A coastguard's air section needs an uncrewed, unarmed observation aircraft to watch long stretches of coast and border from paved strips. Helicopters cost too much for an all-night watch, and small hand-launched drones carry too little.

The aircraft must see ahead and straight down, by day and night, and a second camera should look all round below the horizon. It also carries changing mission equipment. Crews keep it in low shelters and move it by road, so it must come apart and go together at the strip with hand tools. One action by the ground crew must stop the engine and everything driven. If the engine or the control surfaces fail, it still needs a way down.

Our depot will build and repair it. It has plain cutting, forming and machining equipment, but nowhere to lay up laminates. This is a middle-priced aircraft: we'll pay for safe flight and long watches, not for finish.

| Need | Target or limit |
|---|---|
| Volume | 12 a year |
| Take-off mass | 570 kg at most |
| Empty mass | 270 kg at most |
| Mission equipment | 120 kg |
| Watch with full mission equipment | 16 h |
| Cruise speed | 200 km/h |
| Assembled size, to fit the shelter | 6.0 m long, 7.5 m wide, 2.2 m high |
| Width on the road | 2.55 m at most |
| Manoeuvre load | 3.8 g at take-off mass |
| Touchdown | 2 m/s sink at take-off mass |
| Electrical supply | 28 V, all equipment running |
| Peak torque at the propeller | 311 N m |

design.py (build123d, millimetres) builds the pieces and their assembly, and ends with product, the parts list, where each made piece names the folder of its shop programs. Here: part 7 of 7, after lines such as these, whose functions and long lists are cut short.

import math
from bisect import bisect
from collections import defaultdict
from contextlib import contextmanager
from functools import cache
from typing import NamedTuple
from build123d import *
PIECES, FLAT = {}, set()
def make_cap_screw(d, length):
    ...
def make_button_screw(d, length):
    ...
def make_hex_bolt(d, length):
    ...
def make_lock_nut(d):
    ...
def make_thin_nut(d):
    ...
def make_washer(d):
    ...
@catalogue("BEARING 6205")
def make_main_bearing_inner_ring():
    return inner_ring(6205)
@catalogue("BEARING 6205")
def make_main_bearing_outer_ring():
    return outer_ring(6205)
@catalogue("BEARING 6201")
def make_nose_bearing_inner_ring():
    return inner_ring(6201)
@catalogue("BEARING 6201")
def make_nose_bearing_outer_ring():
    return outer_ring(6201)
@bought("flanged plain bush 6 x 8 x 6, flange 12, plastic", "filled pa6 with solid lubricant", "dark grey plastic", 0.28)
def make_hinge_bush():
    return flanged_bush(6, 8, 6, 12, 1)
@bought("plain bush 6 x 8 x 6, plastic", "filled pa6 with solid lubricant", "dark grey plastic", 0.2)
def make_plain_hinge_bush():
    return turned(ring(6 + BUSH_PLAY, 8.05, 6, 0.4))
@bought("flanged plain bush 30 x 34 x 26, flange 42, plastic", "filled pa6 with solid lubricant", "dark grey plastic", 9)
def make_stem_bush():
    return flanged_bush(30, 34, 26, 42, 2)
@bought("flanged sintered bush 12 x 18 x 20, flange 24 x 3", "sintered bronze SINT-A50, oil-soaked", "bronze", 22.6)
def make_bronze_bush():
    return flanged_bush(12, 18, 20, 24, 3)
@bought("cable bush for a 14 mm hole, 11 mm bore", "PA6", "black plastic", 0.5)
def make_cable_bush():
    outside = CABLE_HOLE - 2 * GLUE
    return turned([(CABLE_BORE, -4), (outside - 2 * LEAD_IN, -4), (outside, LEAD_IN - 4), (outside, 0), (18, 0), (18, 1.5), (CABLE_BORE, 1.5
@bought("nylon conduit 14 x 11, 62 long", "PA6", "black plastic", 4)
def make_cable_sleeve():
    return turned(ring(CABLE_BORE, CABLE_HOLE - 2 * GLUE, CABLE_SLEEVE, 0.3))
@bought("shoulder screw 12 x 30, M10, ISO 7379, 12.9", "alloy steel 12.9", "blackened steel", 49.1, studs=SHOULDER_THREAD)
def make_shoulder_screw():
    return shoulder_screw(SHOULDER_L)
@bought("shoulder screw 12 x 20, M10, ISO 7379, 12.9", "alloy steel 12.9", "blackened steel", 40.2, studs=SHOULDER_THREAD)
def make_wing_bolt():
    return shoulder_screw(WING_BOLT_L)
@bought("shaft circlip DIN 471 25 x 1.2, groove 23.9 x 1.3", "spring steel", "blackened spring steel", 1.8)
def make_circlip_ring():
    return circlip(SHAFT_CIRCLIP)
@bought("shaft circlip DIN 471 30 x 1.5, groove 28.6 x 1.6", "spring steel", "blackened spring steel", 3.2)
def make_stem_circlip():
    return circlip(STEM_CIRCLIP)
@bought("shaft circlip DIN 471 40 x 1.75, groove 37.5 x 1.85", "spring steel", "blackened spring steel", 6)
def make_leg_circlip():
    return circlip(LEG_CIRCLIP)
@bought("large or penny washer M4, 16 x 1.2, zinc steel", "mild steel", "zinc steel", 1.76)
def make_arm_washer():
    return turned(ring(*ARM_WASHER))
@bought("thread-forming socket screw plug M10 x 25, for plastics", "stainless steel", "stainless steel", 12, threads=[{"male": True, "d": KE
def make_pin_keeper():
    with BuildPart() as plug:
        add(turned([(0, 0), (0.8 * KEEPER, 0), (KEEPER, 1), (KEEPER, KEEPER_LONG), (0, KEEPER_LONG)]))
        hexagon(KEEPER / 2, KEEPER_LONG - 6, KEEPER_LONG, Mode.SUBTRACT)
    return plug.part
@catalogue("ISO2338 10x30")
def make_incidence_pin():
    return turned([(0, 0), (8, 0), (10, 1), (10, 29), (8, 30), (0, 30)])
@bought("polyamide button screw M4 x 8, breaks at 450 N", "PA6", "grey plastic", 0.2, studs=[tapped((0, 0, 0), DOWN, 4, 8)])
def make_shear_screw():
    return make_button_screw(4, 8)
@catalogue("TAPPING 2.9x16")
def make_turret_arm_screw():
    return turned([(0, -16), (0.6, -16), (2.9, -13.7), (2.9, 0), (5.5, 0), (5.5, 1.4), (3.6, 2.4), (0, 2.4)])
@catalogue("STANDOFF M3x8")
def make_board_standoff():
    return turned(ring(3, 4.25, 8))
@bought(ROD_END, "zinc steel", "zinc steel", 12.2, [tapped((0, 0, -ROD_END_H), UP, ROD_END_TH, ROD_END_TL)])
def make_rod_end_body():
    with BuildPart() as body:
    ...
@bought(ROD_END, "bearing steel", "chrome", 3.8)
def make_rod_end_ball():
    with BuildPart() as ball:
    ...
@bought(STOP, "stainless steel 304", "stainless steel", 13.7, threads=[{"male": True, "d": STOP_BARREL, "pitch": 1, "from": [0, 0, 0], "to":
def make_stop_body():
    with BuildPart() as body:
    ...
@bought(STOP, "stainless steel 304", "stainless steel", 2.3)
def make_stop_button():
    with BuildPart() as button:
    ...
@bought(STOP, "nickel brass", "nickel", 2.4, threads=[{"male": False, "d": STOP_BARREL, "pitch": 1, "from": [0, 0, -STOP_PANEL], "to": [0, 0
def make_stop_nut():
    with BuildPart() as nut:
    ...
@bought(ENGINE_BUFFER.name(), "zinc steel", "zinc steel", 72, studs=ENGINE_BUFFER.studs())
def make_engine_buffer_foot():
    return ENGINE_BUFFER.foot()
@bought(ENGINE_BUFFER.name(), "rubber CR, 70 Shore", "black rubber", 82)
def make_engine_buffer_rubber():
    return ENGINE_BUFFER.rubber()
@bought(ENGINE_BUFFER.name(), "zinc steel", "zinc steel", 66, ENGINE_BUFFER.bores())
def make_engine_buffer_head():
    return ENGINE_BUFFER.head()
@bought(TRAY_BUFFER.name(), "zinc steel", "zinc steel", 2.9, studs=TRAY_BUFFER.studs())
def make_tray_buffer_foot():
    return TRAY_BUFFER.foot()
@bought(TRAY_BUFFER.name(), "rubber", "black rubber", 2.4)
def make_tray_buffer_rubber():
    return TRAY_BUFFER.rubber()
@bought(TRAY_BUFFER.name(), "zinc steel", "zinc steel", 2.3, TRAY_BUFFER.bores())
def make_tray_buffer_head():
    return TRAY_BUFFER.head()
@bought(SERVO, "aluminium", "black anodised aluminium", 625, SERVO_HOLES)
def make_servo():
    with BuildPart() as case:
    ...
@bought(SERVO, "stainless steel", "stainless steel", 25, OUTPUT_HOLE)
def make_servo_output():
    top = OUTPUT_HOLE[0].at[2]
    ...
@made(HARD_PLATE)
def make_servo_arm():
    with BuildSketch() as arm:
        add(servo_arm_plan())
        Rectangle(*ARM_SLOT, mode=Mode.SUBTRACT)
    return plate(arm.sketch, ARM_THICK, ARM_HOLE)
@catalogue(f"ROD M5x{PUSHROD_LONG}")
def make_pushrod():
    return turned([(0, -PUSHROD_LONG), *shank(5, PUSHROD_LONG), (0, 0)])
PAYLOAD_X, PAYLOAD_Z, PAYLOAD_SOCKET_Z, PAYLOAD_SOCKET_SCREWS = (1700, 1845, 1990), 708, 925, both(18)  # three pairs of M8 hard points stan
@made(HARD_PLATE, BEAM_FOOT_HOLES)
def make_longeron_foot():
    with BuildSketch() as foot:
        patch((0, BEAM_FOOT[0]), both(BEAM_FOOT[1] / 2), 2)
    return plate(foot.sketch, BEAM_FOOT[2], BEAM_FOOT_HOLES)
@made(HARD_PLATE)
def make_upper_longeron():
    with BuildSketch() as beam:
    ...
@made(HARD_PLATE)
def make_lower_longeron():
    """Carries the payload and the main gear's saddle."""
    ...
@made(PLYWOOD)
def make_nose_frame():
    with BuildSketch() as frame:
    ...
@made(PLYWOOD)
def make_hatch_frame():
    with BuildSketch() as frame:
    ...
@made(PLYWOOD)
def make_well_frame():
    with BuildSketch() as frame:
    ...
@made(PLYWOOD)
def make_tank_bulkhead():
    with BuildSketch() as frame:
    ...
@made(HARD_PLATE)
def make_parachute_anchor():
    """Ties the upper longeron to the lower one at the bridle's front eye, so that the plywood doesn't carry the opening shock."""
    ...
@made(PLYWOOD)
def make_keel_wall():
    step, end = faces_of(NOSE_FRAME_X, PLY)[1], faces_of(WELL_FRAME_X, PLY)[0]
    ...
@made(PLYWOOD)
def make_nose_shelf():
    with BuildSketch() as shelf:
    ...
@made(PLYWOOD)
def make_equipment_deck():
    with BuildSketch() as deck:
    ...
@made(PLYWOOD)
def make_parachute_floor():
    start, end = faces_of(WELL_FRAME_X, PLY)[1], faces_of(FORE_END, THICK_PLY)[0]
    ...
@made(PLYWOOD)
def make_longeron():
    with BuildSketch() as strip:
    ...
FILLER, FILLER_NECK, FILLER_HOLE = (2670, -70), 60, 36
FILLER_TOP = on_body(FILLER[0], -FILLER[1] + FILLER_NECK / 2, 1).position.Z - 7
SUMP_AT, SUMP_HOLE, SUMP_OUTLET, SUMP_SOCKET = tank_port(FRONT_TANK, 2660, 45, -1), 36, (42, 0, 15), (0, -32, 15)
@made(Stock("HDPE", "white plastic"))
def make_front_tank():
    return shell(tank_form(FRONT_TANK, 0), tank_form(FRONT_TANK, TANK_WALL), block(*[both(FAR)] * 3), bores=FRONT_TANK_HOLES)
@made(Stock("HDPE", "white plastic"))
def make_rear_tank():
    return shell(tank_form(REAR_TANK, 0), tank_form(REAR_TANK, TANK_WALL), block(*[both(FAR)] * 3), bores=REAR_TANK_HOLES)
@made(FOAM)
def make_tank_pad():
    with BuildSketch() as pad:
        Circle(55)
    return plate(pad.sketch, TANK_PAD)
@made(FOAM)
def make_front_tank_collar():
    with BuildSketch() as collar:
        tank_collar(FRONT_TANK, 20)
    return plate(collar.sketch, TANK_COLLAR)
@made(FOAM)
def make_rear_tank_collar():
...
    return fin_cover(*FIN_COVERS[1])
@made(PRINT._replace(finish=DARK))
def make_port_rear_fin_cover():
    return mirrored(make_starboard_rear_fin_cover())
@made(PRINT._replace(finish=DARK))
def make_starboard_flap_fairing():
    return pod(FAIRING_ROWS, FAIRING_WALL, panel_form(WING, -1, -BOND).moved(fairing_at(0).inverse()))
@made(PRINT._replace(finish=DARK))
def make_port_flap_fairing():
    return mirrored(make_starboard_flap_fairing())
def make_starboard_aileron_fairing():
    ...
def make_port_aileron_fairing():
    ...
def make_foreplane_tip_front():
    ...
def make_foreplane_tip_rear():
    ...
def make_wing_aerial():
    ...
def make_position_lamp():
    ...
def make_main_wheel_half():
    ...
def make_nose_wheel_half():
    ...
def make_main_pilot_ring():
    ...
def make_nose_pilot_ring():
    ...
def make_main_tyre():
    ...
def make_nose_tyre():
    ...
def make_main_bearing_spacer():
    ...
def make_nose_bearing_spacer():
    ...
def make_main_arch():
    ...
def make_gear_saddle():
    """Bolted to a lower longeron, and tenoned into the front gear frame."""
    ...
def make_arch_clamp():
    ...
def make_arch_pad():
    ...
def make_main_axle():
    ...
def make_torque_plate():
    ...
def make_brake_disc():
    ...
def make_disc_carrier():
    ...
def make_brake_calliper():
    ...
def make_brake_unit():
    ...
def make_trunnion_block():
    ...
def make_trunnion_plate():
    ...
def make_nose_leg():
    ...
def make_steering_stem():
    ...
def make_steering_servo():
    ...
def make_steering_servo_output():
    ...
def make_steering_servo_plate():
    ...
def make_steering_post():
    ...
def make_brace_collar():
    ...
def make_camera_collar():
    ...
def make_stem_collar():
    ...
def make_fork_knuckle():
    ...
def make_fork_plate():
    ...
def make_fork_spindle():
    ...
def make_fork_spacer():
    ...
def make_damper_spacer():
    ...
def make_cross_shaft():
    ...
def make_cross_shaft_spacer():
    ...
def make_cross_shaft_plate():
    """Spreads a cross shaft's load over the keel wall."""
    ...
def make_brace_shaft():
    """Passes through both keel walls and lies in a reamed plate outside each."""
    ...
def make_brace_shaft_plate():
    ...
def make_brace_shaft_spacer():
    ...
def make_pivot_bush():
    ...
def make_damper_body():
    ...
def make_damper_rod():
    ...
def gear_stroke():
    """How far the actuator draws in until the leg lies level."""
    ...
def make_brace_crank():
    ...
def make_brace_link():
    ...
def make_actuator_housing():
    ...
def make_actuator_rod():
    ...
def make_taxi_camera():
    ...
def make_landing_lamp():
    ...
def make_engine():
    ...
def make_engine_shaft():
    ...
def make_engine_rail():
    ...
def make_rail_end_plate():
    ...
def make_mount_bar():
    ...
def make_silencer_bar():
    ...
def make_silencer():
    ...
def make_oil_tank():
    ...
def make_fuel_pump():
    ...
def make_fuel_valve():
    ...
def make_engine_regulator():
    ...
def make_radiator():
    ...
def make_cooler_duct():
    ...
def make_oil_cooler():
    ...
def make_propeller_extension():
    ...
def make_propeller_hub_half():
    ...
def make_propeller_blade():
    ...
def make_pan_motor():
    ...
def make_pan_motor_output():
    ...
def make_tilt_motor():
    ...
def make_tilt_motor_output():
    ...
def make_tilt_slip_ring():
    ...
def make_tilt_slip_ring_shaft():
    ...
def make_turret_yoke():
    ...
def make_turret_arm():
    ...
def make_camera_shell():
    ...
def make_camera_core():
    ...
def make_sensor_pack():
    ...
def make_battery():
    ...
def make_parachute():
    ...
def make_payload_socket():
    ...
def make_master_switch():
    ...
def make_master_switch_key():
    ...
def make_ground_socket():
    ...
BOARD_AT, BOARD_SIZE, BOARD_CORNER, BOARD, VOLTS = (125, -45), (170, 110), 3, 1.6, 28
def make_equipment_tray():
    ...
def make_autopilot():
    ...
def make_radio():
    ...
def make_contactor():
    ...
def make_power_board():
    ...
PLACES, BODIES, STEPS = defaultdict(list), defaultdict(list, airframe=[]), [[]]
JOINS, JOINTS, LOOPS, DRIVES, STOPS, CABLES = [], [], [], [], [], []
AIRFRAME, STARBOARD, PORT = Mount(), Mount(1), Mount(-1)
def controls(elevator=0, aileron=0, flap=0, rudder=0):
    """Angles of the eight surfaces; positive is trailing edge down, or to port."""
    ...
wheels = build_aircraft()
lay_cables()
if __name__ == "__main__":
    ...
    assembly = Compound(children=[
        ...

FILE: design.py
        *[at * make_starboard_aileron_fairing() for at in PLACES["Starboard aileron fairing"]],  # Starboard aileron fairing
        *[at * make_port_aileron_fairing() for at in PLACES["Port aileron fairing"]],  # Port aileron fairing
        *[at * make_foreplane_tip_front() for at in PLACES["Foreplane tip front"]],  # Foreplane tip front
        *[at * make_foreplane_tip_rear() for at in PLACES["Foreplane tip rear"]],  # Foreplane tip rear
        *[at * make_wing_aerial() for at in PLACES["Wing aerial"]],  # Wing aerial
        *[at * make_position_lamp() for at in PLACES["Position lamp"]],  # Position lamp
        *[at * make_main_wheel_half() for at in PLACES["Main wheel half"]],  # Main wheel half
        *[at * make_nose_wheel_half() for at in PLACES["Nose wheel half"]],  # Nose wheel half
        *[at * make_main_pilot_ring() for at in PLACES["Main pilot ring"]],  # Main pilot ring
        *[at * make_nose_pilot_ring() for at in PLACES["Nose pilot ring"]],  # Nose pilot ring
        *[at * make_main_tyre() for at in PLACES["Main tyre"]],  # Main tyre
        *[at * make_nose_tyre() for at in PLACES["Nose tyre"]],  # Nose tyre
        *[at * make_main_bearing_spacer() for at in PLACES["Main bearing spacer"]],  # Main bearing spacer
        *[at * make_nose_bearing_spacer() for at in PLACES["Nose bearing spacer"]],  # Nose bearing spacer
        *[at * make_main_arch() for at in PLACES["Main arch"]],  # Main arch
        *[at * make_gear_saddle() for at in PLACES["Gear saddle"]],  # Gear saddle
        *[at * make_arch_clamp() for at in PLACES["Arch clamp"]],  # Arch clamp
        *[at * make_arch_pad() for at in PLACES["Arch pad"]],  # Arch pad
        *[at * make_main_axle() for at in PLACES["Main axle"]],  # Main axle
        *[at * make_torque_plate() for at in PLACES["Torque plate"]],  # Torque plate
        *[at * make_brake_disc() for at in PLACES["Brake disc"]],  # Brake disc
        *[at * make_disc_carrier() for at in PLACES["Disc carrier"]],  # Disc carrier
        *[at * make_brake_calliper() for at in PLACES["Brake calliper"]],  # Brake calliper
        *[at * make_brake_unit() for at in PLACES["Brake unit"]],  # Brake unit
        *[at * make_trunnion_block() for at in PLACES["Trunnion block"]],  # Trunnion block
        *[at * make_trunnion_plate() for at in PLACES["Trunnion plate"]],  # Trunnion plate
        *[at * make_nose_leg() for at in PLACES["Nose leg"]],  # Nose leg
        *[at * make_steering_stem() for at in PLACES["Steering stem"]],  # Steering stem
        *[at * make_steering_servo() for at in PLACES["Steering servo"]],  # Steering servo
        *[at * make_steering_servo_output() for at in PLACES["Steering servo output"]],  # Steering servo output
        *[at * make_steering_servo_plate() for at in PLACES["Steering servo plate"]],  # Steering servo plate
        *[at * make_steering_post() for at in PLACES["Steering post"]],  # Steering post
        *[at * make_brace_collar() for at in PLACES["Brace collar"]],  # Brace collar
        *[at * make_camera_collar() for at in PLACES["Camera collar"]],  # Camera collar
        *[at * make_stem_collar() for at in PLACES["Stem collar"]],  # Stem collar
        *[at * make_fork_knuckle() for at in PLACES["Fork knuckle"]],  # Fork knuckle
        *[at * make_fork_plate() for at in PLACES["Fork plate"]],  # Fork plate
        *[at * make_fork_spindle() for at in PLACES["Fork spindle"]],  # Fork spindle
        *[at * make_fork_spacer() for at in PLACES["Fork spacer"]],  # Fork spacer
        *[at * make_damper_spacer() for at in PLACES["Damper spacer"]],  # Damper spacer
        *[at * make_cross_shaft() for at in PLACES["Cross shaft"]],  # Cross shaft
        *[at * make_cross_shaft_spacer() for at in PLACES["Cross shaft spacer"]],  # Cross shaft spacer
        *[at * make_cross_shaft_plate() for at in PLACES["Cross shaft plate"]],  # Cross shaft plate
        *[at * make_brace_shaft() for at in PLACES["Brace shaft"]],  # Brace shaft
        *[at * make_brace_shaft_plate() for at in PLACES["Brace shaft plate"]],  # Brace shaft plate
        *[at * make_brace_shaft_spacer() for at in PLACES["Brace shaft spacer"]],  # Brace shaft spacer
        *[at * make_pivot_bush() for at in PLACES["Pivot bush"]],  # Pivot bush
        *[at * make_damper_body() for at in PLACES["Damper body"]],  # Damper body
        *[at * make_damper_rod() for at in PLACES["Damper rod"]],  # Damper rod
        *[at * make_brace_crank() for at in PLACES["Brace crank"]],  # Brace crank
        *[at * make_brace_link() for at in PLACES["Brace link"]],  # Brace link
        *[at * make_actuator_housing() for at in PLACES["Actuator housing"]],  # Actuator housing
        *[at * make_actuator_rod() for at in PLACES["Actuator rod"]],  # Actuator rod
        *[at * make_taxi_camera() for at in PLACES["Taxi camera"]],  # Taxi camera
        *[at * make_landing_lamp() for at in PLACES["Landing lamp"]],  # Landing lamp
        *[at * make_engine() for at in PLACES["Engine"]],  # Engine
        *[at * make_engine_shaft() for at in PLACES["Engine shaft"]],  # Engine shaft
        *[at * make_engine_rail() for at in PLACES["Engine rail"]],  # Engine rail
        *[at * make_rail_end_plate() for at in PLACES["Rail end plate"]],  # Rail end plate
        *[at * make_mount_bar() for at in PLACES["Mount bar"]],  # Mount bar
        *[at * make_silencer_bar() for at in PLACES["Silencer bar"]],  # Silencer bar
        *[at * make_silencer() for at in PLACES["Silencer"]],  # Silencer
        *[at * make_oil_tank() for at in PLACES["Oil tank"]],  # Oil tank
        *[at * make_fuel_pump() for at in PLACES["Fuel pump"]],  # Fuel pump
        *[at * make_fuel_valve() for at in PLACES["Fuel valve"]],  # Fuel valve
        *[at * make_engine_regulator() for at in PLACES["Engine regulator"]],  # Engine regulator
        *[at * make_radiator() for at in PLACES["Radiator"]],  # Radiator
        *[at * make_cooler_duct() for at in PLACES["Cooler duct"]],  # Cooler duct
        *[at * make_oil_cooler() for at in PLACES["Oil cooler"]],  # Oil cooler
        *[at * make_propeller_extension() for at in PLACES["Propeller extension"]],  # Propeller extension
        *[at * make_propeller_hub_half() for at in PLACES["Propeller hub half"]],  # Propeller hub half
        *[at * make_propeller_blade() for at in PLACES["Propeller blade"]],  # Propeller blade
        *[at * make_pan_motor() for at in PLACES["Pan motor"]],  # Pan motor
        *[at * make_pan_motor_output() for at in PLACES["Pan motor output"]],  # Pan motor output
        *[at * make_tilt_motor() for at in PLACES["Tilt motor"]],  # Tilt motor
        *[at * make_tilt_motor_output() for at in PLACES["Tilt motor output"]],  # Tilt motor output
        *[at * make_tilt_slip_ring() for at in PLACES["Tilt slip ring"]],  # Tilt slip ring
        *[at * make_tilt_slip_ring_shaft() for at in PLACES["Tilt slip ring shaft"]],  # Tilt slip ring shaft
        *[at * make_turret_yoke() for at in PLACES["Turret yoke"]],  # Turret yoke
        *[at * make_turret_arm() for at in PLACES["Turret arm"]],  # Turret arm
        *[at * make_camera_shell() for at in PLACES["Camera shell"]],  # Camera shell
        *[at * make_camera_core() for at in PLACES["Camera core"]],  # Camera core
        *[at * make_sensor_pack() for at in PLACES["Sensor pack"]],  # Sensor pack
        *[at * make_battery() for at in PLACES["Battery"]],  # Battery
        *[at * make_parachute() for at in PLACES["Parachute"]],  # Parachute
        *[at * make_payload_socket() for at in PLACES["Payload socket"]],  # Payload socket
        *[at * make_master_switch() for at in PLACES["Master switch"]],  # Master switch
        *[at * make_master_switch_key() for at in PLACES["Master switch key"]],  # Master switch key
        *[at * make_ground_socket() for at in PLACES["Ground socket"]],  # Ground socket
        *[at * make_equipment_tray() for at in PLACES["Equipment tray"]],  # Equipment tray
        *[at * make_autopilot() for at in PLACES["Autopilot"]],  # Autopilot
        *[at * make_radio() for at in PLACES["Radio"]],  # Radio
        *[at * make_contactor() for at in PLACES["Contactor"]],  # Contactor
        *[at * make_power_board() for at in PLACES["Power board"]],  # Power board
        *[at * make_button_screw(3, 8) for at in PLACES["Button screw M3x8"]],  # Button screw M3x8
        *[at * make_button_screw(4, 5) for at in PLACES["Button screw M4x5"]],  # Button screw M4x5
        *[at * make_button_screw(4, 8) for at in PLACES["Button screw M4x8"]],  # Button screw M4x8
        *[at * make_button_screw(4, 10) for at in PLACES["Button screw M4x10"]],  # Button screw M4x10
        *[at * make_button_screw(4, 12) for at in PLACES["Button screw M4x12"]],  # Button screw M4x12
        *[at * make_button_screw(4, 16) for at in PLACES["Button screw M4x16"]],  # Button screw M4x16
        *[at * make_button_screw(4, 30) for at in PLACES["Button screw M4x30"]],  # Button screw M4x30
        *[at * make_button_screw(5, 10) for at in PLACES["Button screw M5x10"]],  # Button screw M5x10
        *[at * make_button_screw(5, 16) for at in PLACES["Button screw M5x16"]],  # Button screw M5x16
        *[at * make_button_screw(5, 20) for at in PLACES["Button screw M5x20"]],  # Button screw M5x20
        *[at * make_button_screw(5, 25) for at in PLACES["Button screw M5x25"]],  # Button screw M5x25
        *[at * make_button_screw(6, 10) for at in PLACES["Button screw M6x10"]],  # Button screw M6x10
        *[at * make_button_screw(6, 12) for at in PLACES["Button screw M6x12"]],  # Button screw M6x12
        *[at * make_button_screw(6, 16) for at in PLACES["Button screw M6x16"]],  # Button screw M6x16
        *[at * make_button_screw(6, 20) for at in PLACES["Button screw M6x20"]],  # Button screw M6x20
        *[at * make_button_screw(8, 16) for at in PLACES["Button screw M8x16"]],  # Button screw M8x16
        *[at * make_button_screw(8, 20) for at in PLACES["Button screw M8x20"]],  # Button screw M8x20
        *[at * make_button_screw(8, 25) for at in PLACES["Button screw M8x25"]],  # Button screw M8x25
        *[at * make_button_screw(8, 30) for at in PLACES["Button screw M8x30"]],  # Button screw M8x30
        *[at * make_cap_screw(3, 12) for at in PLACES["Cap screw M3x12"]],  # Cap screw M3x12
        *[at * make_cap_screw(5, 25) for at in PLACES["Cap screw M5x25"]],  # Cap screw M5x25
        *[at * make_cap_screw(6, 12) for at in PLACES["Cap screw M6x12"]],  # Cap screw M6x12
        *[at * make_cap_screw(6, 16) for at in PLACES["Cap screw M6x16"]],  # Cap screw M6x16
        *[at * make_cap_screw(6, 20) for at in PLACES["Cap screw M6x20"]],  # Cap screw M6x20
        *[at * make_cap_screw(6, 30) for at in PLACES["Cap screw M6x30"]],  # Cap screw M6x30
        *[at * make_cap_screw(6, 35) for at in PLACES["Cap screw M6x35"]],  # Cap screw M6x35
        *[at * make_cap_screw(6, 40) for at in PLACES["Cap screw M6x40"]],  # Cap screw M6x40
        *[at * make_cap_screw(6, 55) for at in PLACES["Cap screw M6x55"]],  # Cap screw M6x55
        *[at * make_cap_screw(6, 70) for at in PLACES["Cap screw M6x70"]],  # Cap screw M6x70
        *[at * make_cap_screw(8, 25) for at in PLACES["Cap screw M8x25"]],  # Cap screw M8x25
        *[at * make_cap_screw(8, 110) for at in PLACES["Cap screw M8x110"]],  # Cap screw M8x110
        *[at * make_cap_screw(10, 25) for at in PLACES["Cap screw M10x25"]],  # Cap screw M10x25
        *[at * make_cap_screw(10, 30) for at in PLACES["Cap screw M10x30"]],  # Cap screw M10x30
        *[at * make_cap_screw(10, 65) for at in PLACES["Cap screw M10x65"]],  # Cap screw M10x65
        *[at * make_hex_bolt(10, 25) for at in PLACES["Hex bolt M10x25"]],  # Hex bolt M10x25
        *[at * make_lock_nut(5) for at in PLACES["Lock nut M5"]],  # Lock nut M5
        *[at * make_lock_nut(6) for at in PLACES["Lock nut M6"]],  # Lock nut M6
        *[at * make_lock_nut(8) for at in PLACES["Lock nut M8"]],  # Lock nut M8
        *[at * make_lock_nut(10) for at in PLACES["Lock nut M10"]],  # Lock nut M10
        *[at * make_lock_nut(16) for at in PLACES["Lock nut M16"]],  # Lock nut M16
        *[at * make_thin_nut(4) for at in PLACES["Thin nut M4"]],  # Thin nut M4
        *[at * make_thin_nut(5) for at in PLACES["Thin nut M5"]],  # Thin nut M5
        *[at * make_thin_nut(8) for at in PLACES["Thin nut M8"]],  # Thin nut M8
        *[at * make_washer(5) for at in PLACES["Washer M5"]],  # Washer M5
        *[at * make_washer(6) for at in PLACES["Washer M6"]],  # Washer M6
        *[at * make_washer(8) for at in PLACES["Washer M8"]],  # Washer M8
        *[at * make_washer(10) for at in PLACES["Washer M10"]],  # Washer M10
        *[at * make_washer(12) for at in PLACES["Washer M12"]],  # Washer M12
        *[at * make_washer(16) for at in PLACES["Washer M16"]],  # Washer M16
    ])
    product = {
        "name": "Yabhon-R unarmed observation aircraft",
        "yearly": 12,

        "pieces": PIECES,
        "bodies": BODIES,
        "joins": JOINS,
        "joints": JOINTS,
        "loops": LOOPS,
        "stops": STOPS,
        "drives": DRIVES,
        "balances": True,
        "rolls": {"along": [-1, 0, 0], "wheels": wheels},
        "tools": [{"on": "Lower longeron-1", "at": [PAYLOAD_X[1], 0, 790], "payload_kg": 120}],  # in the bay under the parachute, bolted to the six hard points of the two lower longerons
        # Supply: one 28 V rail from the engine's 1 kW generator through its 40 A regulator, buffered by the 24 V 26 Ah battery behind a slow 60 A fuse.
        #   The master switch in the wheel well breaks the battery's plus lead before anything else; the ground socket beside it feeds the rail behind the switch.
        #   Two 10 mm2 cables run to the regulator and carry the starter's current; two more feed the power board.
        #   A 10 mm2 lead goes on from its relay to the starter, and a second one earths the engine across its rubber mounts. Generator, ignition and sensors share the engine's loom.
        # Direct bus, 7.7 A: autopilot (2 A fuse), radio (3 A), sensor pack and 3 A for the payload socket (7.5 A), stop loop (2 A).
        # Drive bus, 26.6 A with everything running, through the 80 A contactor. The latching stop button on the spine opens its coil:
        #   that cuts every drive and shuts the fuel valve, and the contactor's auxiliary contact drops the ignition stop relay through a cable of its own.
        # Each outlet is a keyed four-way plug with 28 V, return and the CAN pair. Servos, actuator, brake units and gimbal motors have their driver and encoder inside.
        #   Each wing (10 A): flap, aileron and rudder servos, 1 A running and 3 A peak each, and the position lamp, through the wing plug.
        #   Each elevator (5 A): its servo, through the ribs behind the spar tube.
        #   Nose leg (7.5 A): steering servo, taxi camera and lamp, with a loop at the trunnion. Gear actuator (7.5 A): 4 A, held by its self-locking screw.
        #   Each brake (5 A): the 3 A brake unit, with a hose down the arch to the calliper. Engine bay (5 A): throttle servo, fuel pump and valve, and the regulator's starter relay and sensors.
        #   Turret (2 A): pan motor, and through the two slip rings the tilt motor and camera core.
        # The autopilot takes the satellite aerial, the air lines of the probe, the fuel level and the radio's link, and releases the parachute.
        # The parachute's release unit has its own battery, receiver and aerial; its contact in the stop loop opens before the ejector is freed.
        # The radio takes its five aerials, and a coaxial video line each from sensor pack, nose camera, taxi camera, turret and payload socket; it feeds the nose camera through that line.
        "cables": CABLES,
        # Each wing's fork is set on the main spar in the incidence jig, and both bolt holes are reamed through all three plates at once.
        #   The nut plate is bonded with the bolts in place, and the wing stays with its airframe
        "tolerances": {"together": [pair for side in ("Starboard", "Port") for pair in (["Main spar", f"{side} wing spar"], ["Main spar", f"{side} spar doubler"], [f"{side} spar doubler", f"{side} wing spar"])]},
        "order": STEPS[0],
        "show": [
            {"move": {"propeller": 720, "roll": 400, "nose steering": 22, **controls(aileron=18, rudder=22)}, "seconds": 1, "steady": True},
            {"move": {"propeller": 1440, "roll": 800, "nose steering": -22, **controls(elevator=-15, aileron=-18, rudder=-22)}, "seconds": 1, "steady": True},
            {"move": {"propeller": 2880, "roll": 2000, "nose steering": 0, "throttle": 30, **controls(elevator=18, flap=18)}, "seconds": 1, "steady": True},
            {"move": {"propeller": 4680, "gear actuator rod": gear_stroke(), "camera pan": 150, "camera tilt": -60, **controls()}, "seconds": 1.5, "steady": True},
            {"move": {"propeller": 6120, "gear actuator rod": 0, "camera pan": 360, "camera tilt": 0, "throttle": -20, **controls(elevator=8, flap=12)}, "seconds": 1.5, "steady": True},
        ],
        "spec": {
            "size": [5000, 6500, 2000],
            "grams": 270000,
            "volts": VOLTS,
            "loads": [{"joint": "propeller", "newton_metres": 311}],
            "flows": [{"of": "petrol", "bar": 0.1, "in": [*FILLER, FILLER_TOP - 20], "out": list((SUMP_AT * Pos(SUMP_OUTLET) * Pos(-3, 0, 0)).position), "bore": 7}],
        },
    }
